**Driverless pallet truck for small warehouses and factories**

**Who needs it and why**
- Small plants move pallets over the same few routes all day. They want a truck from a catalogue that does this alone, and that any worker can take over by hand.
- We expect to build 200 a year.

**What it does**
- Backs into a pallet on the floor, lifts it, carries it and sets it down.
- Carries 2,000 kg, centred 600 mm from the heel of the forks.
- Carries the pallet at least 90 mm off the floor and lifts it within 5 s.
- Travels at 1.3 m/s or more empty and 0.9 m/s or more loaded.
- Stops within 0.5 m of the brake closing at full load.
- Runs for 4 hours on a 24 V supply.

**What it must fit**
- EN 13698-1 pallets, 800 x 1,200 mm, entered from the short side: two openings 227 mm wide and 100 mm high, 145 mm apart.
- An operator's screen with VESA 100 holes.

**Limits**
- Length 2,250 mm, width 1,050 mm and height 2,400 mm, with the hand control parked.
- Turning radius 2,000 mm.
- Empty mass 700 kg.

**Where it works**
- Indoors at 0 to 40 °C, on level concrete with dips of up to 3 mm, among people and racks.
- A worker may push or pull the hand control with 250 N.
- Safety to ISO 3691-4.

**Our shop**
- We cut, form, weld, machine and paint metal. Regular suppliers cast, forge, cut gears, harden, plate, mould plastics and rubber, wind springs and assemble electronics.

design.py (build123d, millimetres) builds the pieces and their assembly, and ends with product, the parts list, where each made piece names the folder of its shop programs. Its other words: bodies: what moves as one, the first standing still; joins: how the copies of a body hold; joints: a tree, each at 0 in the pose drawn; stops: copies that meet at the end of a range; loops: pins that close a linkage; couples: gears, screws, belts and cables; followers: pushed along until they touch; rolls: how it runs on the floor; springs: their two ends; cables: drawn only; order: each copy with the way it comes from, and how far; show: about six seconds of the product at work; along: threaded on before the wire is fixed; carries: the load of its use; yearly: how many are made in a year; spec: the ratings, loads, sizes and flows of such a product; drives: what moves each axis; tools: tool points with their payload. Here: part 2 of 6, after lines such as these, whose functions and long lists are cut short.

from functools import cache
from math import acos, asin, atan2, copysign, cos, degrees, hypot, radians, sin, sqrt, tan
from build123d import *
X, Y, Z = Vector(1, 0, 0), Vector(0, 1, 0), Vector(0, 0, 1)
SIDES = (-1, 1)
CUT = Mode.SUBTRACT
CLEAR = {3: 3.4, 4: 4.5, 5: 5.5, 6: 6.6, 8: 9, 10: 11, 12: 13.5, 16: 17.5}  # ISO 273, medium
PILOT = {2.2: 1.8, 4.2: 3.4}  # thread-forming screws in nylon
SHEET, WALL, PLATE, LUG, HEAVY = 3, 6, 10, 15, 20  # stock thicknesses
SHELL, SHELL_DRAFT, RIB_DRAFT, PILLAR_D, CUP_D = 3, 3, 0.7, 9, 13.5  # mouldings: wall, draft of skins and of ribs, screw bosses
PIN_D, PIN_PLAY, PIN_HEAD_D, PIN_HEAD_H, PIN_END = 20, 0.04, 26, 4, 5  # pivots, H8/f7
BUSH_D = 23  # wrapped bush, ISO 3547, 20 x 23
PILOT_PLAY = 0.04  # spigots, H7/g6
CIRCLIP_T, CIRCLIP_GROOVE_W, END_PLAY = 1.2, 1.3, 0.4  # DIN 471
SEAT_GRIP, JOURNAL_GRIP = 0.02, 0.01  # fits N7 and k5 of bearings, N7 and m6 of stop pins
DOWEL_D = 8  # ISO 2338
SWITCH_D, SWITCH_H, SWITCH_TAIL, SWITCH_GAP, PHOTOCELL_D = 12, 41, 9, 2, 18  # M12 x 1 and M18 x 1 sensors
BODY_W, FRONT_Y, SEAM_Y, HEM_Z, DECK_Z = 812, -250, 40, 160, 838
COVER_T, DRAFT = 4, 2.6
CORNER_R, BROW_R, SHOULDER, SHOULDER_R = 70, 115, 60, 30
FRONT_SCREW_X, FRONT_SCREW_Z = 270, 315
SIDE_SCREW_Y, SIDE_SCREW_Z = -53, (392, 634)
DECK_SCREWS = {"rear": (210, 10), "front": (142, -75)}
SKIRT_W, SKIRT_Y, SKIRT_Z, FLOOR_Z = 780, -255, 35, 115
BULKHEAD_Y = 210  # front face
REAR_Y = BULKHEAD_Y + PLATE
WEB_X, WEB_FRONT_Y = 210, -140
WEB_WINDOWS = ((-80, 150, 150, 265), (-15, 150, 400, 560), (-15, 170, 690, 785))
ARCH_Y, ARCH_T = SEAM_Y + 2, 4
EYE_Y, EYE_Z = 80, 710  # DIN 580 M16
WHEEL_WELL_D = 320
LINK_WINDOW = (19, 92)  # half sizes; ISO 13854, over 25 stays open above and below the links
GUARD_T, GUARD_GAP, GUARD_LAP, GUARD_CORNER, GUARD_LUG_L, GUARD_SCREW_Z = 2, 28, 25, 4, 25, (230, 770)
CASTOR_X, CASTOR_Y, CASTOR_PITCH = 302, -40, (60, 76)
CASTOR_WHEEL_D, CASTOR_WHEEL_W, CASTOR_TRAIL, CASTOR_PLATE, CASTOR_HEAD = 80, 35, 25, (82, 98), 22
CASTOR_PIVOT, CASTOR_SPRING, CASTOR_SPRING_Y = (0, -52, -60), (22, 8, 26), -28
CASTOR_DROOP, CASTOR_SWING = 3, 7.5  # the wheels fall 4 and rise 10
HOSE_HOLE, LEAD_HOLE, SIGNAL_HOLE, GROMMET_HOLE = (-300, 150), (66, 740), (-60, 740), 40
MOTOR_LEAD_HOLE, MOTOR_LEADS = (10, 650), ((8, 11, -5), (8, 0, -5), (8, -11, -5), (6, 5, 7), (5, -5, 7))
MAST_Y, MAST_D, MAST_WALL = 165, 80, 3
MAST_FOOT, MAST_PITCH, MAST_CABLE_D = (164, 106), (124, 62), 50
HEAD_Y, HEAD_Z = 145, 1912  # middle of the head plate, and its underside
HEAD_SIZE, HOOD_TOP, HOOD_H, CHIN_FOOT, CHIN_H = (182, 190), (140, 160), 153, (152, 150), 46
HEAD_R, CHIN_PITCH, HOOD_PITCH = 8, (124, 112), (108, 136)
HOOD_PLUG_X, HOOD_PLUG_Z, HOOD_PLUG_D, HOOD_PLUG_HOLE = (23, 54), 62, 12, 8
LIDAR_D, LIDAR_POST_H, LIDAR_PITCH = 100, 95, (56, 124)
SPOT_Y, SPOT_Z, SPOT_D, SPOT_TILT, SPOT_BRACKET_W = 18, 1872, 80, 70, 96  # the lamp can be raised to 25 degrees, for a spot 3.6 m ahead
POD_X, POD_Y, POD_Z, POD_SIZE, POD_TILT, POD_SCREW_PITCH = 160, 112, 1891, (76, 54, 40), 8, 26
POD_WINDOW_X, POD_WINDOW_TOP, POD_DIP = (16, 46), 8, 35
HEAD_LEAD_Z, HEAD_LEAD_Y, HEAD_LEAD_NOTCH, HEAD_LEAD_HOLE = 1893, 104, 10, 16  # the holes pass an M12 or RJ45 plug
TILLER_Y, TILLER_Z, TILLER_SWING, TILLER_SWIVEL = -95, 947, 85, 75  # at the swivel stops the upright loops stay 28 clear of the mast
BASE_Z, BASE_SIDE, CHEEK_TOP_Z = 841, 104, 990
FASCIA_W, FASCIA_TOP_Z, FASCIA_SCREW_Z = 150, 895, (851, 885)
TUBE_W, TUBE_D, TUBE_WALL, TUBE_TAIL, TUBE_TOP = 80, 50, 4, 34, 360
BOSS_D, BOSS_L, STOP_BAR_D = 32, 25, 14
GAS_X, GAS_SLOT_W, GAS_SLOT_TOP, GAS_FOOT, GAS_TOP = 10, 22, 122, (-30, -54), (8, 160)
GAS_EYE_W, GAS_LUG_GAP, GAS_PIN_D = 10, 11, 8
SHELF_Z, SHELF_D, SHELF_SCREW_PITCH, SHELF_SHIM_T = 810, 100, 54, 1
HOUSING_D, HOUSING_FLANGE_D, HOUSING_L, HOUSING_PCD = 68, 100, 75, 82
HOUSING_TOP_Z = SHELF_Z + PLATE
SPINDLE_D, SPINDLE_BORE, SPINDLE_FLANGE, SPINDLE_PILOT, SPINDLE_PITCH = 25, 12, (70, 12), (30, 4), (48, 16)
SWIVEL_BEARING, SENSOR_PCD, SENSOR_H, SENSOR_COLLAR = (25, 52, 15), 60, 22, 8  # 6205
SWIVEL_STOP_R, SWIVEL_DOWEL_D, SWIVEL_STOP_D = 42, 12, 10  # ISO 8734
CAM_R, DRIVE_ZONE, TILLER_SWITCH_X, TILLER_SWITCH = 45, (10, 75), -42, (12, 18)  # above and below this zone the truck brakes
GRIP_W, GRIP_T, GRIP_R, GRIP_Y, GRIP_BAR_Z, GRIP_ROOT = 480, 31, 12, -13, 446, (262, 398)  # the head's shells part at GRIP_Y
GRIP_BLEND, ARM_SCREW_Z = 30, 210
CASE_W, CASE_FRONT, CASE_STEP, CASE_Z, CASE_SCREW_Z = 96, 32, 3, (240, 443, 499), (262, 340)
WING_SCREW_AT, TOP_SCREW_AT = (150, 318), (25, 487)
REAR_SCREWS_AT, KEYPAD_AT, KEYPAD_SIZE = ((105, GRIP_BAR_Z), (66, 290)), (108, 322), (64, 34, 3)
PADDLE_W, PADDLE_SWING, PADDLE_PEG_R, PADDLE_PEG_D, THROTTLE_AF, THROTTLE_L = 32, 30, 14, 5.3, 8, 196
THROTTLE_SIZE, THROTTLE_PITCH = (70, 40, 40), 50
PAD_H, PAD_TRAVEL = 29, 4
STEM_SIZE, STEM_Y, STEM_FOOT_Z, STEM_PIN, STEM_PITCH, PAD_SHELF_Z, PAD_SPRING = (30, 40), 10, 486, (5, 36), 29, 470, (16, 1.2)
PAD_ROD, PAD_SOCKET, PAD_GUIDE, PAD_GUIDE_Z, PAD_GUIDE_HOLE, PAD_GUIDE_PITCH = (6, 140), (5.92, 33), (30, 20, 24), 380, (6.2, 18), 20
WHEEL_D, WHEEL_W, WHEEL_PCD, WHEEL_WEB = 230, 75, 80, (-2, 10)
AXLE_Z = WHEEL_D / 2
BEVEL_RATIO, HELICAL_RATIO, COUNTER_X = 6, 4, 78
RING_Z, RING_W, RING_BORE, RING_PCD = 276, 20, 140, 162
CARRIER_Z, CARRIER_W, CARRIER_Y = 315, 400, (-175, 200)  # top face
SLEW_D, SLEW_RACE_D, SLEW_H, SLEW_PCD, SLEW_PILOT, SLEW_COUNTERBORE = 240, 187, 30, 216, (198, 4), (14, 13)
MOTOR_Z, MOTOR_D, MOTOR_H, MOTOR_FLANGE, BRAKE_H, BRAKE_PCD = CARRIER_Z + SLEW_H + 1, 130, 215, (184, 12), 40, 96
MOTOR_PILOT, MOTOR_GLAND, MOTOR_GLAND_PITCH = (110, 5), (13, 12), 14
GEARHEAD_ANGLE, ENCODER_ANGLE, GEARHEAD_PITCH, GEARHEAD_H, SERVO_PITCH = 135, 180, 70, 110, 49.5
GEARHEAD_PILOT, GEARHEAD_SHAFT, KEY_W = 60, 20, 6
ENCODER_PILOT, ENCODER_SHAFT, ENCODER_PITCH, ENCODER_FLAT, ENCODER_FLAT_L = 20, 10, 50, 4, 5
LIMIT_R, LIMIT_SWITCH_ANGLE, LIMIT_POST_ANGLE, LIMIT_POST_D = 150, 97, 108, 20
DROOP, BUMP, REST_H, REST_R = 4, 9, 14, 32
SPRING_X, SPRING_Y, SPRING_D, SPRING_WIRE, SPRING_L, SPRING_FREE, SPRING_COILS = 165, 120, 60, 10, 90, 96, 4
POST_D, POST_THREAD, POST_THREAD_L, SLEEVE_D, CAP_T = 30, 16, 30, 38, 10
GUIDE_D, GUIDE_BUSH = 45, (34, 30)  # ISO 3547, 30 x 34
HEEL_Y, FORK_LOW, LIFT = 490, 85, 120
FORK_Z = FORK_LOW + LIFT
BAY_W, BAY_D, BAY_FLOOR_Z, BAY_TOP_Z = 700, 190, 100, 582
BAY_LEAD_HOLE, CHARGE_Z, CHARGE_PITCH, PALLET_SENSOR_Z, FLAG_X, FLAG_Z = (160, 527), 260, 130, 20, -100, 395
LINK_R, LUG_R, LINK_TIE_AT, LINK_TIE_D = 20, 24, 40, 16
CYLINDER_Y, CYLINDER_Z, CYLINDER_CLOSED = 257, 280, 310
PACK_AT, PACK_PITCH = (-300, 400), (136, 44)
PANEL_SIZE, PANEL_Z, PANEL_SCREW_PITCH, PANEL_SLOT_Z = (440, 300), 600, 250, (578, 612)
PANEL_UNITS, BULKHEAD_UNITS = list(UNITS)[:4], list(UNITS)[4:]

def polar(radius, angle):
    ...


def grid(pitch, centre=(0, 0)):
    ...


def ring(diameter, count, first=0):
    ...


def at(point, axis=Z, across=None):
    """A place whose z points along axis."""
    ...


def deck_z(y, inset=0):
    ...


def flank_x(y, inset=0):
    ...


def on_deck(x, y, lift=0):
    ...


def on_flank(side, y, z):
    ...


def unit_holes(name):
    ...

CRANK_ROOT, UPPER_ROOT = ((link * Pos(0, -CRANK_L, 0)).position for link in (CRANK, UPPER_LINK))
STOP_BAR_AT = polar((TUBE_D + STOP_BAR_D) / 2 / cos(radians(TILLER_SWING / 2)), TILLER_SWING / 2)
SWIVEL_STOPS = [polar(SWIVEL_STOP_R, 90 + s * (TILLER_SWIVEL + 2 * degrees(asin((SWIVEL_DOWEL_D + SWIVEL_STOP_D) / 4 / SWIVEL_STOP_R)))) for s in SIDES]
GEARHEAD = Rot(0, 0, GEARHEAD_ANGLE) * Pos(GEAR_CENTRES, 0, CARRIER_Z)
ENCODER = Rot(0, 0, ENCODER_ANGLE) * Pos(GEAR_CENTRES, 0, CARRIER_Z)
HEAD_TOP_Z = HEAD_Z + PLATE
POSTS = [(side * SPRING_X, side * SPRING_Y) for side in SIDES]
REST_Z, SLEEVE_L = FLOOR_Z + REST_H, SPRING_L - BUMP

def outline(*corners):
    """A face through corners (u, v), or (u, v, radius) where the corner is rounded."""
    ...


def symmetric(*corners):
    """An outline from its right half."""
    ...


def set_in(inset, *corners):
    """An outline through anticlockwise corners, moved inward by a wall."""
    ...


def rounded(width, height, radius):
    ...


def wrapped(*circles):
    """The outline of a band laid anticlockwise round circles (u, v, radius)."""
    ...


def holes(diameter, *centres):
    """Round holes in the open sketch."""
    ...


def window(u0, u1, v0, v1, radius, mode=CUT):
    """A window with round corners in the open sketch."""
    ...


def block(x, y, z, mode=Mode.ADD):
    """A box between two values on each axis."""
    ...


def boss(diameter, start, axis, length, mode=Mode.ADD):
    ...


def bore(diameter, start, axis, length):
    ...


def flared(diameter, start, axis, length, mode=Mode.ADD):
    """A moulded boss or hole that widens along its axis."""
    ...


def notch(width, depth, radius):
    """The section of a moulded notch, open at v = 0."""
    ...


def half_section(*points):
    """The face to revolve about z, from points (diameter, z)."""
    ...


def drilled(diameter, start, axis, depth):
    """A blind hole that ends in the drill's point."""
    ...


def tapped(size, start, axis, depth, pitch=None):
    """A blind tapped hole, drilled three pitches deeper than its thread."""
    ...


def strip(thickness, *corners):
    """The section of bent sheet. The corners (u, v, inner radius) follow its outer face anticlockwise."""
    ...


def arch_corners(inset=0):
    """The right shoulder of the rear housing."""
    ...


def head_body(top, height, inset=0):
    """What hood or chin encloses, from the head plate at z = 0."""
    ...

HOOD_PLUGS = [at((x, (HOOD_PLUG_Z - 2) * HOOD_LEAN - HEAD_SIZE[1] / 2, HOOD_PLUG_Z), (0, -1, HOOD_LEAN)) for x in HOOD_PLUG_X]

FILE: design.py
def hood_moulding():
    with BuildPart() as hood:
        add(head_body(HOOD_TOP, HOOD_H))
        add(head_body(HOOD_TOP, HOOD_H, SHELL), mode=CUT)
        with BuildSketch(Plane.XY.offset(HOOD_H)):
            Circle(LIDAR_D / 2 + 1)
            with GridLocations(*HOOD_PITCH, 2, 2):
                Circle(CLEAR[5] / 2)
        extrude(amount=-SHELL, mode=CUT)
    return hood.part


@cache
def make_head_hood():
    with BuildPart() as hood:
        add(hood_moulding())
        with Locations(*HOOD_PLUGS):
            Cylinder(HOOD_PLUG_HOLE / 2, 4 * SHELL, mode=CUT)
    return hood.part


@cache
def make_hood_plug():
    """z = 0 is under its head."""
    shank = HOOD_PLUG_HOLE - 0.1
    with BuildPart() as plug:
        revolve(half_section((0, -7), (shank - 1, -7), (shank + 0.4, -SHELL - 0.2), (shank, -SHELL - 0.2), (shank, 0), (HOOD_PLUG_D, 0), (HOOD_PLUG_D, 3, 2.5), (0, 3)), Axis.Z)
    return plug.part


@cache
def make_head_chin():
    """The cover under the head plate, slotted to pass the mast; it hangs with its +z down."""
    lead = HEAD_Z - HEAD_LEAD_Z + 5
    with BuildPart() as chin:
        add(head_body(CHIN_FOOT, CHIN_H))
        add(head_body(CHIN_FOOT, CHIN_H, SHELL), mode=CUT)
        with BuildSketch(Plane.XY.offset(CHIN_H)):
            with Locations((0, MAST_Y - HEAD_Y + HEAD_SIZE[1] / 2)):
                SlotCenterToCenter(HEAD_SIZE[1], MAST_D + 2, rotation=90)
        extrude(amount=-CHIN_H, taper=-RIB_DRAFT, mode=CUT)
        extrude(Pos(0, POD_Y - HEAD_Y) * (Plane.YZ * notch(HEAD_LEAD_NOTCH, lead, 4.5)), HEAD_SIZE[0], both=True, mode=CUT)
        extrude(Plane.XZ * notch(HEAD_LEAD_NOTCH, lead, 4.5), HEAD_SIZE[1], mode=CUT)
        with GridLocations(*CHIN_PITCH, 2, 2):
            flared(CUP_D, (0, 0, 0), Z, CHIN_H - 1)
            flared(PILLAR_D, (0, 0, SHELL), Z, CHIN_H, CUT)
            bore(CLEAR[4], (0, 0, 0), Z, SHELL)
    return chin.part


@cache
def make_lidar():
    with BuildPart() as lidar:
        revolve(half_section((0, 0), (LIDAR_D, 0), (LIDAR_D, 60), (88, 62), (88, 88), (LIDAR_D, 90), (LIDAR_D, 103, 5), (0, 103)), Axis.Z)
        with BuildSketch():
            RectangleRounded(LIDAR_PITCH[0] + 16, LIDAR_PITCH[1] + 16, 8)
            holes(CLEAR[5], *grid(LIDAR_PITCH))
        extrude(amount=4)
    return lidar.part


POD_REACH, POD_DROP = POD_X - HEAD_SIZE[0] / 2, POD_Z - HEAD_Z - PLATE / 2


@cache
def make_side_arm_root():
    """Lies against the head plate's edge; the origin is midway between its two screws."""
    with BuildPart() as root:
        with BuildSketch(Plane.YZ):
            add(symmetric((POD_SIZE[1] / 2, POD_DROP - 12), (POD_SIZE[1] / 2, 30)))
            holes(CLEAR[5], *ring(POD_SCREW_PITCH, 2))
            holes(HEAD_LEAD_HOLE, (0, HEAD_LEAD_Z - HEAD_Z - PLATE / 2))
        extrude(amount=WALL)
    return root.part


@cache
def make_side_arm():
    """One of the two cheeks that hold an obstacle sensor."""
    with BuildPart() as arm:
        with BuildSketch(Plane.XZ):
            add(outline((0, 30), (22, 30, 6), (48, -6, 10), (POD_REACH + 12, POD_DROP + 11, 6), (POD_REACH + 12, POD_DROP - 12, 6), (0, POD_DROP - 12)))
            holes(CLEAR[5], (POD_REACH, POD_DROP))
        extrude(amount=SHEET / 2, both=True)
    return arm.part


@cache
def make_obstacle_sensor():
    """The origin is its pivot. Its sunk window looks along -y and down: ahead on the right arm, and over the forks on the left one."""
    length, width, height = POD_SIZE
    sunk = (POD_WINDOW_TOP + height / 2) * tan(radians(POD_DIP))
    with BuildPart() as pod:
        extrude(Plane.XZ * outline((-22, -height / 2, 6), (length - 22, -height / 2, 9), (length - 22, height / 2, 9), (-22, height / 2, 6)), width / 2, both=True)
        recess = outline((-width / 2, POD_WINDOW_TOP), (-width / 2, -height / 2), (sunk - width / 2, -height / 2))
        extrude(Plane.YZ.offset(POD_WINDOW_X[0]) * recess, POD_WINDOW_X[1] - POD_WINDOW_X[0], mode=CUT)
        for side in SIDES:
            bore(5, (0, side * width / 2, 0), Y * -side, 10)
    return pod.part


@cache
def make_spotlight_bracket():
    """A stirrup over the head plate's tongue; the origin is the lamp's pivot."""
    half, top = SPOT_BRACKET_W / 2 + SHEET, HEAD_TOP_Z + SHEET - SPOT_Z
    with BuildPart() as bracket:
        extrude(Plane.XZ * strip(SHEET, (half, -12), (half, top, SHEET), (-half, top, SHEET), (-half, -12)), 12, both=True)
        extrude(Plane.YZ * symmetric((12, -12, 8), (12, top)), half, both=True, mode=Mode.INTERSECT)
        bore(CLEAR[6], (-half, 0, 0), X, 2 * half)
        bore(CLEAR[8], (0, 0, top), -Z, SHEET)
    return bracket.part


@cache
def make_spotlight():
    """It shines along +z."""
    with BuildPart() as lamp:
        revolve(half_section((0, -24), (56, -24, 4), (SPOT_D - 6, -6), (SPOT_D, -6), (SPOT_D, 18, 2), (SPOT_D - 6, 18), (SPOT_D - 6, 13), (0, 13)), Axis.Z)
        boss(12, (-SPOT_BRACKET_W / 2, 0, 0), X, SPOT_BRACKET_W)
        for side in SIDES:
            bore(6, (side * SPOT_BRACKET_W / 2, 0, 0), X * -side, 12)
    return lamp.part


@cache
def make_spotlight_lens():
    with BuildPart() as lens:
        revolve(half_section((0, 13), (SPOT_D - 6, 13), (SPOT_D - 6, 18), (30, 24, 40), (0, 24)), Axis.Z)
    return lens.part


# ---- Tiller ----
BASE_TOP = BASE_Z + LUG - TILLER_Z
CHEEK_OUT = BASE_SIDE / 2 + HEAVY


@cache
def make_tiller_shelf():
    """Cross-member between the webs; z = 0 is its top."""
    half = WEB_X - PLATE / 2 - SHELF_SHIM_T
    with BuildPart() as shelf:
        with BuildSketch():
            RectangleRounded(2 * half, SHELF_D, 3)
            holes(HOUSING_D + 0.4, (0, 0))
            holes(6, *ring(HOUSING_PCD, 4, 45))
        extrude(amount=-LUG)
        for side in SIDES:
            for k in SIDES:
                tapped(8, (side * half, k * SHELF_SCREW_PITCH / 2, -LUG / 2), X * -side, 17)
    return shelf.part


@cache
def make_shelf_shim():
    """Picked to suit the gap between the welded webs."""
    with BuildPart() as shim:
        with BuildSketch(Plane.YZ):
            RectangleRounded(SHELF_D - 16, LUG, 3)
            holes(CLEAR[8], *ring(SHELF_SCREW_PITCH, 2))
        extrude(amount=SHELF_SHIM_T / 2, both=True)
    return shim.part


@cache
def make_tiller_housing():
    """Two 6205 seats; z = 0 is the top of the flange."""
    seat, width = SWIVEL_BEARING[1] - SEAT_GRIP, SWIVEL_BEARING[2]
    with BuildPart() as housing:
        revolve(half_section((seat + 1, 0), (HOUSING_FLANGE_D - 1, 0), (HOUSING_FLANGE_D, -0.5), (HOUSING_FLANGE_D, -PLATE), (HOUSING_D, -PLATE), (HOUSING_D, 1 - HOUSING_L), (HOUSING_D - 2, -HOUSING_L),
                             (seat + 1, -HOUSING_L), (seat, 0.5 - HOUSING_L), (seat, width - HOUSING_L), (seat - 6, width - HOUSING_L), (seat - 6, -width), (seat, -width), (seat, -0.5)), Axis.Z)
        with Locations(*ring(HOUSING_PCD, 4, 45)):
            Hole(CLEAR[6] / 2, PLATE)
        with Locations(*SWIVEL_STOPS):
            Hole((SWIVEL_STOP_D - SEAT_GRIP) / 2, PLATE)
        for x, y in ring(SENSOR_PCD, 2):
            tapped(4, (x, y, -HOUSING_L), Z, 10)
    return housing.part


SPINDLE_SHOULDER = HOUSING_TOP_Z - BASE_Z
SPINDLE_CLIP = SPINDLE_SHOULDER - HOUSING_L - 0.1
SPINDLE_END = SPINDLE_SHOULDER - HOUSING_L - SENSOR_H - SENSOR_COLLAR


@cache
def make_tiller_spindle():
    """Hollow for the tiller's lead; z = 0 is the face that carries the base."""
    (flange, thick), (pilot, rise), d = SPINDLE_FLANGE, SPINDLE_PILOT, SPINDLE_D + JOURNAL_GRIP
    with BuildPart() as spindle:
        revolve(half_section((SPINDLE_BORE, rise), (pilot - 1.1, rise), (pilot - 0.1, rise - 0.5), (pilot - 0.1, 0), (flange, 0), (flange, -thick), (31, -thick), (31, SPINDLE_SHOULDER), (d, SPINDLE_SHOULDER),
                             (d, SPINDLE_CLIP), (23.9, SPINDLE_CLIP), (23.9, SPINDLE_CLIP - CIRCLIP_GROOVE_W), (d, SPINDLE_CLIP - CIRCLIP_GROOVE_W), (d, SPINDLE_END + 1), (d - 2, SPINDLE_END), (SPINDLE_BORE + 1.3, SPINDLE_END), (SPINDLE_BORE, SPINDLE_END + 1.1)), Axis.Z)
        with Locations(*grid(SPINDLE_PITCH)):
            Hole(8 / 2, thick)
    return spindle.part


@cache
def make_friction_ring():
    """Felt under the spindle's flange: it keeps dust out and the parked tiller straight."""
    with BuildPart() as felt:
        with BuildSketch():
            Circle(SPINDLE_FLANGE[0] / 2)
            Circle(SWIVEL_BEARING[1] / 2 + 1, mode=CUT)
        extrude(amount=PLATE)
    return felt.part


@cache
def make_tiller_sensor():
    """Hollow-shaft angle sensor; z = 0 is its mounting face."""
    with BuildPart() as sensor:
        revolve(half_section((40, 0), (HOUSING_D, 0), (HOUSING_D, -SENSOR_H), (34.1, -SENSOR_H), (34.1, -6), (40, -6)), Axis.Z)
        with Locations(*ring(SENSOR_PCD, 2)):
            Hole(CLEAR[4] / 2, SENSOR_H)
    return sensor.part


@cache
def make_tiller_sensor_hub():
    with BuildPart() as hub:
        add(make_ring(34, SPINDLE_D + 0.03, SENSOR_COLLAR + SENSOR_H - 6))
        bore(4, (0, 0, SENSOR_COLLAR / 2), Y, SPINDLE_D)
    return hub.part


@cache
def make_tiller_base():
    with BuildPart() as base:
        with BuildSketch():
            Rectangle(BASE_SIDE, BASE_SIDE)
            holes(SPINDLE_PILOT[0], (0, 0))
            holes(CLEAR[8], *grid(SPINDLE_PITCH))
            holes(SWIVEL_DOWEL_D - SEAT_GRIP, (0, SWIVEL_STOP_R))
        extrude(amount=LUG)
    return base.part


@cache
def make_tiller_cheek():
    """The origin is the hinge."""
    half, low, top = BASE_SIDE / 2, BASE_Z - TILLER_Z, CHEEK_TOP_Z - TILLER_Z
    with BuildPart() as cheek:
        with BuildSketch(Plane.YZ):
            add(outline((-half, low), (half, low), (half, top, 10), (-half + 14, top, 24), (-half, FASCIA_TOP_Z - TILLER_Z + 30, 40)))
            holes(PIN_D, (0, 0))
            holes(STOP_BAR_D + 0.2, STOP_BAR_AT)
        extrude(amount=HEAVY / 2, both=True)
        for z in FASCIA_SCREW_Z:
            tapped(5, (0, -half, z - TILLER_Z), Y, 11)
    return cheek.part


@cache
def make_tiller_cam():
    """Covers the tiller switch while the arm is in its drive zone; the origin is the hinge."""
    low, high = DRIVE_ZONE
    with BuildPart() as cam:
        with BuildSketch(Plane.YZ):
            Circle(CAM_R)
            add(outline((0, 0), polar(2 * CAM_R, -90 - low), polar(2 * CAM_R, -90 - high)), mode=Mode.INTERSECT)
            holes(BOSS_D + 0.2, (0, 0))
        extrude(amount=-PLATE)
    return cam.part


@cache
def make_switch_tab():
    """Welded to the left cheek; z = 0 is the seat of the tiller switch."""
    root = -BASE_SIDE / 2 - TILLER_SWITCH_X
    with BuildPart() as tab:
        with BuildSketch():
            add(outline((root, -12), (10, -12, 6), (10, 12, 6), (root, 12)))
            holes(SWITCH_D, (0, 0))
        extrude(amount=-WALL)
    return tab.part


@cache
def make_round_bar(diameter, length, inside=0):
    """A length of bar or tube along x, about its middle."""
    with BuildPart() as bar:
        with BuildSketch(Plane.YZ):
            Circle(diameter / 2)
            if inside:
                Circle(inside / 2, mode=CUT)
        extrude(amount=length / 2, both=True)
    return bar.part


@cache
def make_gas_spring_lug():
    foot = BASE_TOP - GAS_FOOT[1]
    with BuildPart() as lug:
        with BuildSketch(Plane.YZ):
            add(symmetric((11, foot), (11, 11, 10)))
            holes(GAS_PIN_D + 0.2, (0, 0))
        extrude(amount=WALL / 2, both=True)
    return lug.part


FASCIA_SCREWS = [(side * (BASE_SIDE + HEAVY) / 2, z - BASE_Z) for side in SIDES for z in FASCIA_SCREW_Z]


@cache
def make_tiller_fascia():
    with BuildPart() as fascia:
        with BuildSketch(Plane.XZ):
            RectangleRounded(FASCIA_W, FASCIA_TOP_Z - BASE_Z, 5, align=(Align.CENTER, Align.MIN))
            holes(CLEAR[5], *FASCIA_SCREWS)
        extrude(amount=SHEET)
    return fascia.part


@cache
def make_tiller_arm():
    """The origin is the hinge."""
    with BuildPart() as arm:
        with BuildSketch(Plane.XY.offset(-TUBE_TAIL)):
            RectangleRounded(TUBE_W, TUBE_D, 2 * TUBE_WALL)
            RectangleRounded(TUBE_W - 2 * TUBE_WALL, TUBE_D - 2 * TUBE_WALL, TUBE_WALL, mode=CUT)
        extrude(amount=TUBE_TAIL + TUBE_TOP)
        with BuildSketch(Plane.XZ):
            with Locations((GAS_X, -TUBE_TAIL)):
                SlotOverall(2 * (GAS_SLOT_TOP + TUBE_TAIL), GAS_SLOT_W, rotation=90)
        extrude(amount=TUBE_D, mode=CUT)
        bore(BOSS_D + 0.2, (-TUBE_W / 2, 0, 0), X, TUBE_W)
        bore(GAS_PIN_D + 0.2, (-TUBE_W / 2, *GAS_TOP), X, TUBE_W)
        for z in CASE_SCREW_Z:
            bore(4, (0, 0, z), Y, TUBE_D)
        bore(5, (0, 0, ARM_SCREW_Z), X, TUBE_W)  # for the clip of the leads, which is left undrawn
    return arm.part


GAS_TUBE_L = 122


@cache
def make_gas_spring_tube():
    """The origin is its eye, and it hangs along -z."""
    with BuildPart() as tube:
        revolve(half_section((0, -14), (18, -14, 3), (18, -GAS_TUBE_L, 2), (8.1, -GAS_TUBE_L), (8.1, -20), (0, -20)), Axis.Z)
        extrude(Plane.YZ * symmetric((6, -15), (8, 8, 7)), GAS_EYE_W / 2, both=True)
        bore(GAS_PIN_D + 0.1, (-GAS_EYE_W, 0, 0), X, 2 * GAS_EYE_W)
    return tube.part


@cache
def make_gas_spring_rod():
    with BuildPart() as rod:
        boss(8, (0, 0, 0), Z, GAS_TUBE_L)
        boss(16, (-GAS_EYE_W / 2, 0, 0), X, GAS_EYE_W)
        bore(GAS_PIN_D + 0.1, (-GAS_EYE_W, 0, 0), X, 2 * GAS_EYE_W)
    return rod.part


CASE_FLOOR = TUBE_D / 2 - GRIP_Y  # the arm lies on the rear shell's floor
CASE_PLAY, SPIGOT = 0.6, 1.5  # room for the box section's tolerance; depth of the locating bosses
CASE_BACK, CASE_RIB_Z = CASE_FLOOR + SHELL, TUBE_D / 2 + GRIP_Y + CASE_PLAY
BELLY_SWITCH, BELLY_SWITCH_SEAT, BELLY_SCREW_PITCH, BELLY_SCREW_RISE = (20, 6.5, 11), CASE_FLOOR - 7, 9.5, 4
BELLY_SWITCH_X = STEM_SIZE[0] / 2 - 1  # its plunger stands under the wall of the stem


def mirrored(*points):
    return [(side * x, y) for x, y in points for side in SIDES]


def centre_box(width, low, high, depth, inset):
    with BuildPart() as box:
        extrude(Pos(0, (low + high) / 2) * rounded(width - 2 * inset, high - low - 2 * inset, 8 - inset), depth - inset, taper=SHELL_DRAFT)
        fillet(box.edges().group_by(Axis.Z)[-1], 4.5 - inset)
    return box.part


@cache
def shell_body(depth, step, inset=0):
    """What one shell of the tiller head encloses: two hand loops and the box between them. z = 0 is the parting, and y the height over the hinge."""
    (low, high), (foot, shoulder, top), bar = GRIP_ROOT, CASE_Z, GRIP_T / 2
    root, tip = CASE_W / 2 - 20, CASE_W / 2 + PADDLE_W + 1
    with BuildPart() as body:
        loop = set_in(inset, (root, low), (178, low + 10, 100), (GRIP_W / 2 + 8, 400, 60), (218, GRIP_BAR_Z + bar - 3, 55), (tip - 20, GRIP_BAR_Z + bar), (tip - 20, GRIP_BAR_Z - bar),
                      (198, GRIP_BAR_Z - bar - 3, 22), (213, 398, 30), (182, 336, 3), (CASE_W / 2 + 5, high, GRIP_BLEND), (CASE_W / 2 - 8, high + 26), (root, high + 26))
        extrude(loop, bar - inset)
        draft([face for face in body.faces() if abs(face.normal_at().Z) < 0.5], Plane.XY, SHELL_DRAFT)
        fillet([edge for edge in body.edges().group_by(Axis.Z)[-1] if edge.bounding_box().max.X > tip], GRIP_R - inset)
        extrude(Plane.XZ.offset(-GRIP_BAR_Z) * outline((0, 0), (tip + inset, 0), (tip + inset + GRIP_T * tan(radians(SHELL_DRAFT)), GRIP_T), (0, GRIP_T)), bar + 2, both=True, mode=CUT)
        mirror(about=Plane.YZ)
        add(centre_box(CASE_W, foot, shoulder, depth, inset))
        add(centre_box(CASE_W - 4, high + 20, top, depth - step, inset))
    return body.part


def pilot_hole(mouth, depth):
    """Cored with draft, for a thread-forming screw of 4.2."""
    flared(PILOT[4.2] - depth * tan(radians(RIB_DRAFT)), (0, 0, mouth + depth), -Z, depth, CUT)


def open_shell(depth, step, side):
    """A hollow shell with its half of the openings for arm, belly pad, throttle shaft and the paddles' pegs."""
    foot, _, top = CASE_Z
    swing = polar(PADDLE_PEG_R, PADDLE_SWING)
    with BuildPart() as shell:
        add(shell_body(depth, step))
        add(shell_body(depth, step, SHELL), mode=CUT)
        extrude(Plane.XZ.offset(-foot) * notch(TUBE_W + 2 * CASE_PLAY, TUBE_D / 2 - side * GRIP_Y + CASE_PLAY * (side < 0), 2 * TUBE_WALL), 8, both=True, mode=CUT)
        extrude(Plane.XZ.offset(-top) * notch(STEM_SIZE[0] + 0.8, STEM_SIZE[1] / 2 + side * STEM_Y + 0.4, 2), 8, both=True, mode=CUT)
        extrude(Pos(0, GRIP_BAR_Z - (PADDLE_PEG_R + swing[0]) / 2) * (Plane.YZ * notch(PADDLE_PEG_D + 2.6, swing[1] + PADDLE_PEG_D / 2, 2)), CASE_W / 2 + 1, both=True, mode=CUT)
        bore(2 * THROTTLE_AF / sqrt(3) + 0.4, (-THROTTLE_L / 2, GRIP_BAR_Z, 0), X, THROTTLE_L)
    return shell.part


@cache
def make_front_shell():
    with BuildPart() as shell:
        add(open_shell(CASE_FRONT, CASE_STEP, -1))
        for place, face in ((WING_SCREW_AT, GRIP_T / 2), (TOP_SCREW_AT, CASE_FRONT - CASE_STEP)):
            with Locations(*mirrored(place)):
                flared(PILLAR_D, (0, 0, 0), Z, face - SHELL / 2)
                flared(CLEAR[4], (0, 0, face), -Z, face, CUT)
        with Locations(*mirrored(*REAR_SCREWS_AT)):  # these bosses locate the rear shell
            flared(PILLAR_D, (0, 0, -SPIGOT), Z, GRIP_T / 2)
            pilot_hole(-SPIGOT, GRIP_T / 2 - 0.8)
        with BuildSketch(Plane.XY.offset(CASE_RIB_Z)):  # two ribs catch the arm when the head takes a knock
            with Locations(*[(0, y) for y in CASE_SCREW_Z]):
                Rectangle(TUBE_W - 24, 1.6)
        extrude(amount=CASE_FRONT - SHELL + 1 - CASE_RIB_Z, taper=-RIB_DRAFT)
    return shell.part


CUP_SEAT, PILOT_L = SPIGOT + 2.5, 18


@cache
def make_rear_shell():
    with BuildPart() as shell:
        add(open_shell(CASE_BACK, 0, 1))
        with Locations(*mirrored(WING_SCREW_AT)):
            flared(PILLAR_D, (0, 0, 0), Z, (GRIP_T - SHELL) / 2)
            pilot_hole(0, GRIP_T / 2 - SHELL + 0.7)
        with Locations(*mirrored(TOP_SCREW_AT)):
            flared(PILLAR_D, (0, 0, 0), Z, CASE_FLOOR + 1)
            pilot_hole(0, PILOT_L)
            flared(CLEAR[4], (0, 0, PILOT_L), Z, CASE_BACK, CUT)
        with Locations(*mirrored(*REAR_SCREWS_AT)):
            flared(CUP_D, (0, 0, 0), Z, (GRIP_T - SHELL) / 2)
            flared(PILLAR_D, (0, 0, CUP_SEAT), Z, GRIP_T, CUT)
            bore(PILLAR_D + 0.3, (0, 0, 0), Z, SPIGOT)
            bore(CLEAR[4], (0, 0, 0), Z, CUP_SEAT)
        with Locations(*mirrored((THROTTLE_PITCH / 2, GRIP_BAR_Z))):
            flared(PILLAR_D, (0, 0, THROTTLE_SIZE[1] / 2), Z, CASE_FLOOR + 1 - THROTTLE_SIZE[1] / 2)
            flared(CLEAR[4], (0, 0, CASE_BACK), -Z, CASE_BACK, CUT)
        with Locations(*[(side * BELLY_SCREW_PITCH / 2 - BELLY_SWITCH_X, PAD_SHELF_Z + BELLY_SCREW_RISE + 0.5) for side in SIDES]):
            flared(4.6, (0, 0, BELLY_SWITCH_SEAT), Z, CASE_FLOOR + 1 - BELLY_SWITCH_SEAT)
            bore(PILOT[2.2], (0, 0, BELLY_SWITCH_SEAT), Z, 7.2)
        with BuildSketch():  # shelf of the belly pad's spring, parted for its rod
            with Locations((0, PAD_SHELF_Z - (STEM_Y + PAD_SPRING[0] / 2) * tan(radians(RIB_DRAFT)))):
                Rectangle(STEM_SIZE[0], 1.5, align=(Align.CENTER, Align.MAX))
                Rectangle(PAD_ROD[0] + 2, 4, mode=CUT)
        extrude(amount=CASE_FLOOR + 1, taper=-RIB_DRAFT)
        with Locations(*[(0, y) for y in CASE_SCREW_Z], *mirrored((PAD_GUIDE_PITCH / 2, PAD_GUIDE_Z))):
            bore(CLEAR[4], (0, 0, CASE_FLOOR), Z, SHELL)
        with Locations(*mirrored(KEYPAD_AT)):
            bore(8, (0, 0, GRIP_T / 2), -Z, SHELL)
    return shell.part


@cache
def make_lift_keypad():
    """Self-adhesive, with a key for up and one for down."""
    width, height, depth = KEYPAD_SIZE
    with BuildPart() as keypad:
        with BuildSketch():
            RectangleRounded(width, height, 8)
        extrude(amount=depth)
        with BuildSketch(Plane.XY.offset(depth)):
            with GridLocations(width / 2 - 3, 0, 2, 1):
                RectangleRounded(width / 2 - 9, height - 12, 6)
        extrude(amount=2)
    return keypad.part


@cache
def make_right_paddle():
    """Butterfly on the throttle shaft; its peg runs in a slot of the shells. The origin is on the shaft, at its inner face."""
    with BuildPart() as paddle:
        boss(38, (0, 0, 0), X, PADDLE_W)
        fillet(paddle.edges().filter_by(GeomType.CIRCLE), 2)
        wing = lambda x, top, wide: Plane.YZ.offset(x) * wrapped((0, 0, wide), (-4, top, 7))
        loft([wing(3, 20, 15), wing(16, 36, 15), wing(PADDLE_W - 2, 45, 14)])
        extrude(Plane.XZ.offset(-3) * outline((20, 28), (PADDLE_W + 2, 26, 4), (PADDLE_W + 22, 38, 5), (PADDLE_W + 6, 54, 9), (18, 44)), 13)
        boss(PADDLE_PEG_D, (0, 0, -PADDLE_PEG_R), -X, 5)
        with BuildSketch(Plane.YZ):
            RegularPolygon(THROTTLE_AF / 2 + 0.1, 6, major_radius=False)
        extrude(amount=PADDLE_W, mode=CUT)
    return paddle.part


@cache
def make_left_paddle():
    with BuildPart() as paddle:
        add(mirror(make_right_paddle(), Plane.YZ, mode=Mode.PRIVATE))
    return paddle.part


@cache
def make_throttle_shaft():
    with BuildPart() as shaft:
        with BuildSketch(Plane.YZ):
            RegularPolygon(THROTTLE_AF / 2, 6, major_radius=False)
        extrude(amount=THROTTLE_L / 2, both=True)
    return shaft.part


@cache
def make_throttle_unit():
    with BuildPart() as unit:
        Box(*THROTTLE_SIZE)
        fillet(unit.edges().filter_by(Axis.X), 4)
        bore(14.1, (-THROTTLE_SIZE[0] / 2, 0, 0), X, THROTTLE_SIZE[0])
        bore(28.2, (-5.1, 0, 0), X, 10.2)
        for side in SIDES:
            bore(4, (side * THROTTLE_PITCH / 2, THROTTLE_SIZE[1] / 2, 0), -Y, 11)
    return unit.part


@cache
def make_throttle_hub():
    with BuildPart() as hub:
        boss(14, (-THROTTLE_SIZE[0] / 2, 0, 0), X, THROTTLE_SIZE[0])
        boss(28, (-5, 0, 0), X, 10)
        with BuildSketch(Plane.YZ):
            RegularPolygon(THROTTLE_AF / 2 + 0.08, 6, major_radius=False)
        extrude(amount=THROTTLE_SIZE[0] / 2, both=True, mode=CUT)
    return hub.part


PAD_Z = CASE_Z[2] + PAD_TRAVEL
PAD_SPRING_L = PAD_Z + PAD_H - SHELL - PAD_SHELF_Z
STEM_PIN_AT = (-STEM_PITCH / 2, -PAD_TRAVEL - SHELL - (STEM_PITCH / 2 - STEM_Y) * tan(radians(SHELL_DRAFT)) - STEM_PIN[0] / 2)
PAD_SOCKET_AT = Vector(0, STEM_PITCH / 2, STEM_FOOT_Z - PAD_Z)


def pad_body(inset=0):
    half, front, back = CASE_W / 2 - 2 - inset, CASE_STEP - CASE_FRONT - STEM_Y + inset, CASE_BACK - STEM_Y - inset
    with BuildPart() as body:
        extrude(symmetric((half, front, 18 - inset), (half, back, 18 - inset)), PAD_H - inset, taper=SHELL_DRAFT)
        fillet(body.edges().group_by(Axis.Z)[-1], 15 - inset)
    return body.part


def belly_stem():
    """The middle pocket guides the spring, and the socket behind it takes the rod."""
    (width, length), foot, pocket, rib = STEM_SIZE, STEM_FOOT_Z - PAD_Z, PAD_SPRING[0] / 2 + 1, 1.6
    rise, side, end, socket = PAD_H - SHELL + 0.4 - foot, width / 2 - rib, length / 2 - rib, PAD_ROD[0] / 2 + rib
    with BuildPart() as stem:
        extrude(Pos(0, 0, foot) * rounded(width, length, 2), rise, taper=-RIB_DRAFT)
        with BuildSketch(Plane.XY.offset(foot)):
            window(-side, side, -end, -pocket - rib, 1, Mode.ADD)
            window(-pocket, pocket, -pocket, pocket, 1, Mode.ADD)
            with Locations((0, STEM_PITCH / 2)):
                Circle(PAD_ROD[0] / 2 - 0.2)
            for way in SIDES:
                window(way * (pocket + rib), way * width, -pocket, pocket, 1, Mode.ADD)
                window(way * socket, way * side, pocket + rib, end, 1, Mode.ADD)
        extrude(amount=rise, taper=RIB_DRAFT, mode=CUT)
    return stem.part


@cache
def make_belly_pad():
    """A cap on a hollow stem, which holds the spring, the stop pin and the guide rod; z = 0 is its rim."""
    with BuildPart() as ribs:  # they stop the pad on the shells
        extrude(Pos(0, -STEM_Y) * (Plane.YZ * symmetric((0.8, 0), (0.8 + PAD_H * tan(radians(RIB_DRAFT)), PAD_H))), CASE_W, both=True)
        add(pad_body(SHELL / 2), mode=Mode.INTERSECT)
        block((-STEM_SIZE[0] / 2, STEM_SIZE[0] / 2), (-CASE_W, CASE_W), (0, PAD_H), CUT)
    with BuildPart() as pad:
        add(pad_body())
        add(pad_body(SHELL), mode=CUT)
        add([belly_stem(), ribs.part])
        bore(STEM_PIN[0], (-STEM_SIZE[0], *STEM_PIN_AT), X, 2 * STEM_SIZE[0])
        drilled(PAD_SOCKET[0], PAD_SOCKET_AT, Z, PAD_SOCKET[1])
    return pad.part


@cache
def make_pad_rod():
    """Carries the stem on to a second guide, 110 below the first, so that a push on the pad's edge cannot cock it."""
    with BuildPart() as rod:
        boss(PAD_ROD[0], (0, 0, 0), -Z, PAD_ROD[1])
    return rod.part


@cache
def make_pad_guide():
    """Screwed to the rear shell's floor; its blind hole also keeps the rod from dropping."""
    (_, depth, height), (hole, deep) = PAD_GUIDE, PAD_GUIDE_HOLE
    with BuildPart() as guide:
        Box(*PAD_GUIDE)
        drilled(hole, (0, STEM_Y + STEM_PITCH / 2 - CASE_FLOOR + depth / 2, height / 2), -Z, deep)
        for side in SIDES:
            bore(PILOT[4.2], (side * PAD_GUIDE_PITCH / 2, depth / 2, 0), -Y, depth)
    return guide.part


@cache
def make_belly_switch():
    """Subminiature switch; the origin is the middle of its lower back edge."""
    width, depth, height = BELLY_SWITCH
    with BuildPart() as switch:
        block((-width / 2, width / 2), (-depth, 0), (0, height))
        bore(3.1, (0, -depth / 2, 1), Z, height)
        for side in SIDES:
            bore(2.4, (side * BELLY_SCREW_PITCH / 2, 0, BELLY_SCREW_RISE), -Y, depth)
    return switch.part


# ---- Chassis ----
MAST_PLATE_Z = DECK_Z - ARCH_T - LUG
PANEL_SCREWS = grid((2 * WEB_X, PANEL_SCREW_PITCH), (0, PANEL_Z))
CASTOR_SCREWS = [hole for side in SIDES for hole in grid(CASTOR_PITCH, (side * CASTOR_X, CASTOR_Y))]
LIFT_SWITCHES = [(FLAG_X, FORK_Z + FLAG_Z - drop) for drop in (0, LIFT)]


@cache
def make_floor_plate():
    half = SKIRT_W / 2 - WALL
    with BuildPart() as floor:
        with BuildSketch():
            add(symmetric((half, SKIRT_Y + WALL, CORNER_R - WALL), (half, BULKHEAD_Y)))
            holes(WHEEL_WELL_D, (0, 0))
            with Locations(*[(side * CASTOR_X, CASTOR_Y) for side in SIDES]):
                RectangleRounded(CASTOR_PLATE[0] + 3, CASTOR_PLATE[1] + 3, 9, mode=CUT)
            holes(CLEAR[POST_THREAD], *POSTS)
        extrude(amount=-PLATE)
    return floor.part


@cache
def make_bulkhead():
    with BuildPart() as bulkhead:
        with BuildSketch(Plane.XZ):
            add(symmetric((SKIRT_W / 2 - WALL, SKIRT_Z), (SKIRT_W / 2 - WALL, HEM_Z - 30), (BODY_W / 2 - ARCH_T, HEM_Z), *arch_corners(ARCH_T)))
            for side in SIDES:
                window(side * WEB_X - LINK_WINDOW[0], side * WEB_X + LINK_WINDOW[0], UPPER_ROOT.Z - LINK_WINDOW[1], UPPER_ROOT.Z + LINK_WINDOW[1], 6)
                with Locations((side * 140, 790)):  # vents
                    with GridLocations(22, 0, 4, 1):
                        SlotOverall(40, 10, rotation=90, mode=CUT)
            holes(GROMMET_HOLE, HOSE_HOLE, LEAD_HOLE, SIGNAL_HOLE)
            holes(SWITCH_D, *LIFT_SWITCHES)
            holes(8, *grid(PACK_PITCH, PACK_AT))
            holes(4, *[hole for name in BULKHEAD_UNITS for hole in unit_holes(name)])
        extrude(amount=-PLATE)
    return bulkhead.part


@cache
def make_web():
    """One of the two walls that carry upper links, tiller and mast."""
    brow_y = WEB_FRONT_Y + 25
    with BuildPart() as web:
        with BuildSketch(Plane.YZ):
            add(outline((WEB_FRONT_Y, FLOOR_Z), (BULKHEAD_Y, FLOOR_Z), (BULKHEAD_Y, MAST_PLATE_Z), (SEAM_Y - 4, MAST_PLATE_Z), (SEAM_Y - 4, deck_z(SEAM_Y - 4, COVER_T)),
                        (brow_y, deck_z(brow_y, COVER_T), 10), (WEB_FRONT_Y, SHELF_Z + 5, 10)))
            for opening in WEB_WINDOWS:
                window(*opening, 25)
            holes(BUSH_D, (UPPER_ROOT.Y, UPPER_ROOT.Z))
            holes(GROMMET_HOLE, MOTOR_LEAD_HOLE)
            holes(CLEAR[8], *[(TILLER_Y + k * SHELF_SCREW_PITCH / 2, SHELF_Z - LUG / 2) for k in SIDES])
        extrude(amount=PLATE / 2, both=True)
        for z in {z for _, z in PANEL_SCREWS}:
            tapped(5, (0, WEB_FRONT_Y, z), Y, 12)
        deck_screw = Plane(on_deck(0, DECK_SCREWS["rear"][1], -COVER_T * cos(radians(DRAFT))))
        tapped(5, deck_screw.origin, -deck_screw.z_dir, 12)
    return web.part


@cache
def make_mast_plate():
    with BuildPart() as plate:
        with BuildSketch():
            add(symmetric((WEB_X + 20, ARCH_Y + 8 - MAST_Y, 5), (WEB_X + 20, BULKHEAD_Y - MAST_Y)))
            holes(MAST_CABLE_D, (0, 0))
            holes(12, *grid(MAST_PITCH))
            holes(DOWEL_D, *ring(MAST_PITCH[0], 2))
        extrude(amount=LUG)
    return plate.part


@cache
def make_eye_pad():
    with BuildPart() as pad:
        with BuildSketch(Plane.YZ):
            add(outline((-28, -32, 8), (BULKHEAD_Y - EYE_Y, -32), (BULKHEAD_Y - EYE_Y, 32), (-28, 32, 8)))
            holes(16, (0, 0))
        extrude(amount=HEAVY / 2, both=True)
    return pad.part

def lug(thickness, hole, radius, wall, low, high):
    """A lug about its hole, standing on a wall at y = wall from z = low to high."""
    way = 1 if wall > 0 else -1
    with BuildPart() as part:
        with BuildSketch(Plane.YZ):
            add(wrapped((0, 0, radius), *[(wall - 2 * way, z, 2) for z in (low, high)[::way]]))
            holes(hole, (0, 0))
        extrude(amount=thickness / 2, both=True)
    return part.part


@cache
def make_crank_lug():
    return lug(LUG, PIN_D, LUG_R, REAR_Y - CRANK_ROOT.Y, -50, 50)


@cache
def make_cylinder_lug():
    return lug(LUG, PIN_D, LUG_R, REAR_Y - CYLINDER_Y, -150, 20)


GUARD_X = BAY_W / 2 + GUARD_GAP + GUARD_T


@cache
def make_guard_lug():
    return lug(PLATE, 6, 14, -GUARD_LUG_L, -16, 16)


@cache
def make_linkage_guard():
    """Closes top and sides of the slot between bulkhead and battery bay; the bay rises inside it with a finger's room all round."""
    top = FORK_Z + BAY_TOP_Z + 2 * SHEET + GUARD_GAP + GUARD_T
    right = [(GUARD_X, HEM_Z), (GUARD_X, top - GUARD_GAP, GUARD_CORNER), (GUARD_X - GUARD_GAP, top, GUARD_CORNER)]
    with BuildPart() as guard:
        extrude(Plane.XZ.offset(-REAR_Y) * strip(GUARD_T, *right, *[(-u, *rest) for u, *rest in reversed(right)]), HEEL_Y - BAY_D + GUARD_LAP - REAR_Y, dir=Y)
        for z in GUARD_SCREW_Z:
            bore(CLEAR[6], (-GUARD_X, REAR_Y + GUARD_LUG_L, z), X, 2 * GUARD_X)
    return guard.part


@cache
def make_side_cover_arm():
    """Reaches forward from the arch along the cover's flank."""
    tip, heel, inside = SIDE_SCREW_Y - 12, SEAM_Y + 60, BODY_W / 2 - ARCH_T
    with BuildPart() as arm:
        extrude(outline((flank_x(tip, COVER_T), tip), (inside, SEAM_Y), (inside, heel), (inside - 20, heel, 8), (inside - 20, SEAM_Y), (flank_x(tip, COVER_T) - 15, tip, 3)), PLATE / 2, both=True)
        screw = Plane(on_flank(1, SIDE_SCREW_Y, 0))
        bore(6, screw.origin, -screw.z_dir, 30)
    return arm.part


@cache
def make_front_cover_arm():
    x, y = FRONT_SCREW_X - WEB_X - PLATE / 2, FRONT_Y + COVER_T - WEB_FRONT_Y
    with BuildPart() as arm:
        extrude(outline((0, 8), (x - 12, -55, 10), (x - 12, y), (x + 12, y), (x + 12, -45, 20), (0, 50)), PLATE / 2, both=True)
        tapped(6, (x, y, 0), Y, 14)
    return arm.part


@cache
def make_carrier_rest(stock=0):
    """Seat of a spring post, welded to floor and web; it catches the guide sleeve when the truck is hoisted."""
    web = WEB_X - PLATE / 2 - SPRING_X
    with BuildPart() as rest:
        with BuildSketch():
            add(outline((-REST_R, -REST_R, 20), (web, -REST_R), (web, REST_R), (-REST_R, REST_R, 20)))
            holes(CLEAR[POST_THREAD], (0, 0))
        extrude(amount=REST_H + stock)
    return rest.part


@cache
def make_castor_pad():
    """Welded over a window of the floor plate, which gives the castor room for its travel."""
    with BuildPart() as pad:
        with BuildSketch():
            RectangleRounded(CASTOR_PLATE[0] + 26, CASTOR_PLATE[1] + 26, 10)
            holes(CLEAR[10], *grid(CASTOR_PITCH))
        extrude(amount=PLATE)
    return pad.part


@cache
def make_castor_plate():
    """z = 0 is the face against the chassis."""
    with BuildPart() as plate:
        with BuildSketch():
            RectangleRounded(*CASTOR_PLATE, 8)
            holes(10, *grid(CASTOR_PITCH))
        extrude(amount=-PLATE)
        bore(30.1, (0, 0, -PLATE), Z, 8)
    return plate.part


CASTOR_AXLE = (0, CASTOR_TRAIL, CASTOR_WHEEL_D / 2 - FLOOR_Z)


@cache
def make_castor_fork():
    """Swivel head with a nose, in which the sprung arm is pinned."""
    _, y, z = CASTOR_PIVOT
    with BuildPart() as fork:
        revolve(half_section((0, 7 - PLATE), (30, 7 - PLATE), (30, -PLATE), (72, -PLATE), (72, -CASTOR_HEAD, 3), (0, -CASTOR_HEAD)), Axis.Z)
        extrude(Plane.YZ * outline((y - 12, -13, 4), (y - 12, z - 12, 10), (y + 10, z - 12, 10), (y + 10, -CASTOR_HEAD), (0, -CASTOR_HEAD), (0, -13)), 11, both=True)
        extrude(Plane.YZ * outline((y - 13, -CASTOR_HEAD), (y + 5, -CASTOR_HEAD), (y + 5, z + 24), (y + 11, z + 24), (y + 11, z - 13), (y - 13, z - 13)), 5, both=True, mode=CUT)
        boss(12, (-11, y, z), X, 22)
    return fork.part


@cache
def make_castor_arm():
    """Its tail stops it on the nose, and its hump under the swivel head."""
    (_, y, z), (_, trail, drop), reach = CASTOR_PIVOT, CASTOR_AXLE, CASTOR_WHEEL_W + 5
    seat = -CASTOR_HEAD - CASTOR_SPRING[2]
    hump = [tuple((Pos(CASTOR_PIVOT) * Rot(-CASTOR_SWING, 0, 0) * Pos(0, along, -CASTOR_HEAD - z)).position)[1:] for along in (80, 60)]
    tail = [tuple((Pos(CASTOR_PIVOT) * Rot(CASTOR_DROOP, 0, 0) * Pos(0, 5, up)).position)[1:] for up in (seat - z - 1, 33)]
    with BuildPart() as arm:
        with BuildSketch(Plane.YZ):
            add(outline((y - 11, z - 11, 9), (trail + 17, drop - 18, 12), (trail + 17, seat), *hump, (CASTOR_SPRING_Y + 15, seat), (y + 8, seat), *tail, (y - 5, z + 33, 3), (y - 11, z + 6)))
            holes(12.1, (y, z))
        extrude(amount=4.8, both=True)
        boss(CASTOR_SPRING[0], (0, CASTOR_SPRING_Y, seat), -Z, 4)
        boss(15, (-reach, trail, drop), X, 2 * reach)
        for side in SIDES:
            boss(24, (side * reach, trail, drop), X * -side, 4)
    return arm.part


@cache
def make_castor_wheel():
    width = CASTOR_WHEEL_W
    with BuildPart() as wheel:
        revolve(half_section((15.1, 0), (CASTOR_WHEEL_D, 0, 3), (CASTOR_WHEEL_D, width, 3), (52, width), (48, width - 4.2), (15.1, width - 4.2)), Axis.Z)
    return wheel.part


# ---- Drive and steering ----
FINGER_Z = MOTOR_Z + MOTOR_FLANGE[1]
RING_BOLTS, GEARBOX_BOLTS, RING_DOWEL = ring(RING_PCD, 8, 22.5), ring(RING_PCD, 4), polar(RING_PCD / 2, 135)
SLEW_BOLTS = ring(SLEW_PCD, 8, 22.5)
LIMIT_SWITCHES, LIMIT_POSTS = ([polar(LIMIT_R, side * angle) for side in SIDES] for angle in (LIMIT_SWITCH_ANGLE, LIMIT_POST_ANGLE))


def plan(place, x, y):
    point = (place * Pos(x, y)).position
    return point.X, point.Y


CARRIER_SEATS = {"slewing ring": (SLEW_PILOT[0], (0, 0)), "gearhead": (GEARHEAD_PILOT, plan(GEARHEAD, 0, 0)), "encoder": (ENCODER_PILOT, plan(ENCODER, 0, 0))}


@cache
def make_drive_carrier():
    """Its three seats set the centres of the steering gears; z = 0 is its top."""
    half, (front, back) = CARRIER_W / 2, CARRIER_Y
    with BuildPart() as carrier:
        with BuildSketch():
            add(symmetric((half - 90, front, 20), (half, -SPRING_Y - 32, 20), (half, back, 5)))
            for diameter, centre in CARRIER_SEATS.values():
                holes(diameter, centre)
            holes(8, *SLEW_BOLTS)
            holes(6, *[plan(GEARHEAD, *hole) for hole in grid((GEARHEAD_PITCH, GEARHEAD_PITCH))])
            holes(4, *[plan(ENCODER, *hole) for hole in ring(ENCODER_PITCH, 2, 90)])
            holes(SWITCH_D, *LIMIT_SWITCHES)
            holes(LIMIT_POST_D + 0.3, *LIMIT_POSTS)
            holes(GUIDE_D + 0.4, *POSTS)
        extrude(amount=-LUG)
    return carrier.part


GUIDE_L, POST_L = CARRIER_Z - REST_Z - DROOP, CARRIER_Z + SPRING_L - REST_Z


def make_guide_sleeve():
    """Hangs from the carrier, with a bush at each end."""
    return make_ring(GUIDE_D, GUIDE_BUSH[0], GUIDE_L)


@cache
def make_spring_post():
    d = POST_D - PIN_PLAY
    with BuildPart() as post:
        revolve(half_section((0, 0), (d - 2, 0), (d, 1), (d, POST_L - 1), (d - 2, POST_L), (0, POST_L)), Axis.Z)
        tapped(POST_THREAD, (0, 0, 0), Z, POST_THREAD_L)
        tapped(POST_THREAD, (0, 0, POST_L), -Z, POST_THREAD_L)
    return post.part


@cache
def make_spring_cap():
    """Seat and guide of the spring; the end of its sleeve is the carrier's upper stop. z = 0 is the seat."""
    with BuildPart() as cap:
        revolve(half_section((CLEAR[POST_THREAD], CAP_T), (SPRING_D, CAP_T), (SPRING_D + 2, CAP_T - 1), (SPRING_D + 2, 0), (SLEEVE_D, 0), (SLEEVE_D, -SLEEVE_L),
                             (POST_D + 0.5, -SLEEVE_L), (POST_D + 0.5, 0), (CLEAR[POST_THREAD], 0)), Axis.Z)
    return cap.part


@cache
def make_ring(outside, inside, height):
    """A plain ring from z = 0: bushes, shims, spacers, seals, and the room that a coil spring takes."""
    with BuildPart() as part:
        with BuildSketch():
            Circle(outside / 2)
            Circle(inside / 2, mode=CUT)
        extrude(amount=height)
    return part.part


HELICAL_Z = (123, 140)  # above the axle
GEARBOX_TOP = MOTOR_Z - AXLE_Z - 1


@cache
def make_gearbox_housing():
    """The origin is where the steering axis crosses the axle."""
    neck = RING_Z - AXLE_Z
    with BuildPart() as housing:
        revolve(at((0, 0, 0), X) * half_section((0, 24), (90, 24), (90, 44), (156, 44, 4), (156, 104, 8), (70, 112), (0, 112)), Axis.X)
        extrude(Pos(COUNTER_X, 0) * rounded(64, 76, 20), HELICAL_Z[0])
        extrude(Pos(0, 0, AXLE_Z + 4) * wrapped((0, 0, MOTOR_FLANGE[0] / 2), (COUNTER_X, 0, 70)), neck - AXLE_Z - 18)
        boss(MOTOR_FLANGE[0] - 2, (0, 0, HELICAL_Z[1]), Z, neck - HELICAL_Z[1])
        boss(RING_BORE - PILOT_PLAY, (0, 0, neck), Z, GEARBOX_TOP - neck)
        bore(MOTOR_PILOT[0], (0, 0, GEARBOX_TOP), -Z, MOTOR_PILOT[1])
        bore(140, (52, 0, 0), X, 44)
        bore(40.06, (24, 0, 0), X, 80.1)
        bore(25.06, (COUNTER_X, 0, 40), Z, HELICAL_Z[1] - 36)
        bore(128, (COUNTER_X, 0, HELICAL_Z[0]), Z, HELICAL_Z[1] - HELICAL_Z[0])
        bore(36, (0, 0, HELICAL_Z[0]), Z, HELICAL_Z[1] - HELICAL_Z[0])
        bore(30.06, (0, 0, HELICAL_Z[1]), Z, GEARBOX_TOP - HELICAL_Z[1])
        for x, y in RING_BOLTS:
            bore(10, (x, y, neck), -Z, 20)
        for x, y in GEARBOX_BOLTS:
            bore(8, (x, y, neck), -Z, 18)
        bore(DOWEL_D, (*RING_DOWEL, neck), -Z, 10)
    return housing.part


@cache
def make_gearbox_output():
    """Wheel hub, shaft and bevel wheel, about z."""
    with BuildPart() as shaft:
        revolve(half_section((0, WHEEL_WEB[0]), (44, WHEEL_WEB[0]), (45, WHEEL_WEB[0] + 1), (45, WHEEL_WEB[1]), (110, WHEEL_WEB[1]), (110, 23.8), (40, 23.8), (40, 54), (132, 54), (132, 66), (40, 66), (40, 104), (0, 104)), Axis.Z)
        for x, y in ring(WHEEL_PCD, 5):
            bore(12, (x, y, WHEEL_WEB[1]), Z, 14)
    return shaft.part


@cache
def make_gearbox_countershaft():
    low, high = HELICAL_Z
    wheel = 2 * COUNTER_X * HELICAL_RATIO / (HELICAL_RATIO + 1) - 0.4
    with BuildPart() as shaft:
        revolve(half_section((0, 46), (22, 46), (22, 70), (25, 70), (25, low + 0.1), (wheel, low + 0.1), (wheel, high - 0.1), (25, high - 0.1), (25, high + 3), (0, high + 3)), Axis.Z)
    return shaft.part


@cache
def make_gearbox_input():
    low, high = HELICAL_Z
    pinion = 2 * COUNTER_X / (HELICAL_RATIO + 1) - 0.4
    with BuildPart() as shaft:
        revolve(half_section((0, low + 0.1), (pinion, low + 0.1), (pinion, high - 0.1), (30, high - 0.1), (30, GEARBOX_TOP - 2), (0, GEARBOX_TOP - 2)), Axis.Z)
        extrude(Pos(0, 0, GEARBOX_TOP - 42) * flatted(20.04, 8.02), 40, mode=CUT)
    return shaft.part


def flatted(diameter, flat):
    """A shaft's section with a driving flat."""
    with BuildSketch() as face:
        Circle(diameter / 2)
        with Locations((flat, 0)):
            Rectangle(diameter, diameter, align=(Align.MIN, Align.CENTER), mode=CUT)
    return face.sketch


@cache
def make_drive_wheel_rim():
    half, rim = WHEEL_W / 2, WHEEL_D - 44
    with BuildPart() as part:
        revolve(half_section((45.05, WHEEL_WEB[0]), (rim - 24, WHEEL_WEB[0], 6), (rim - 18, -half), (rim, -half), (rim, half), (rim - 18, half), (rim - 24, WHEEL_WEB[1], 6), (45.05, WHEEL_WEB[1])), Axis.Z)
        with Locations(*ring(WHEEL_PCD, 5)):
            Hole(CLEAR[12] / 2)
    return part.part


@cache
def make_drive_wheel_tyre():
    half, rim = WHEEL_W / 2, WHEEL_D - 44
    with BuildPart() as tyre:
        revolve(half_section((rim, -half), (WHEEL_D, 2 - half, 5), (WHEEL_D, half - 2, 5), (rim, half)), Axis.Z)
    return tyre.part
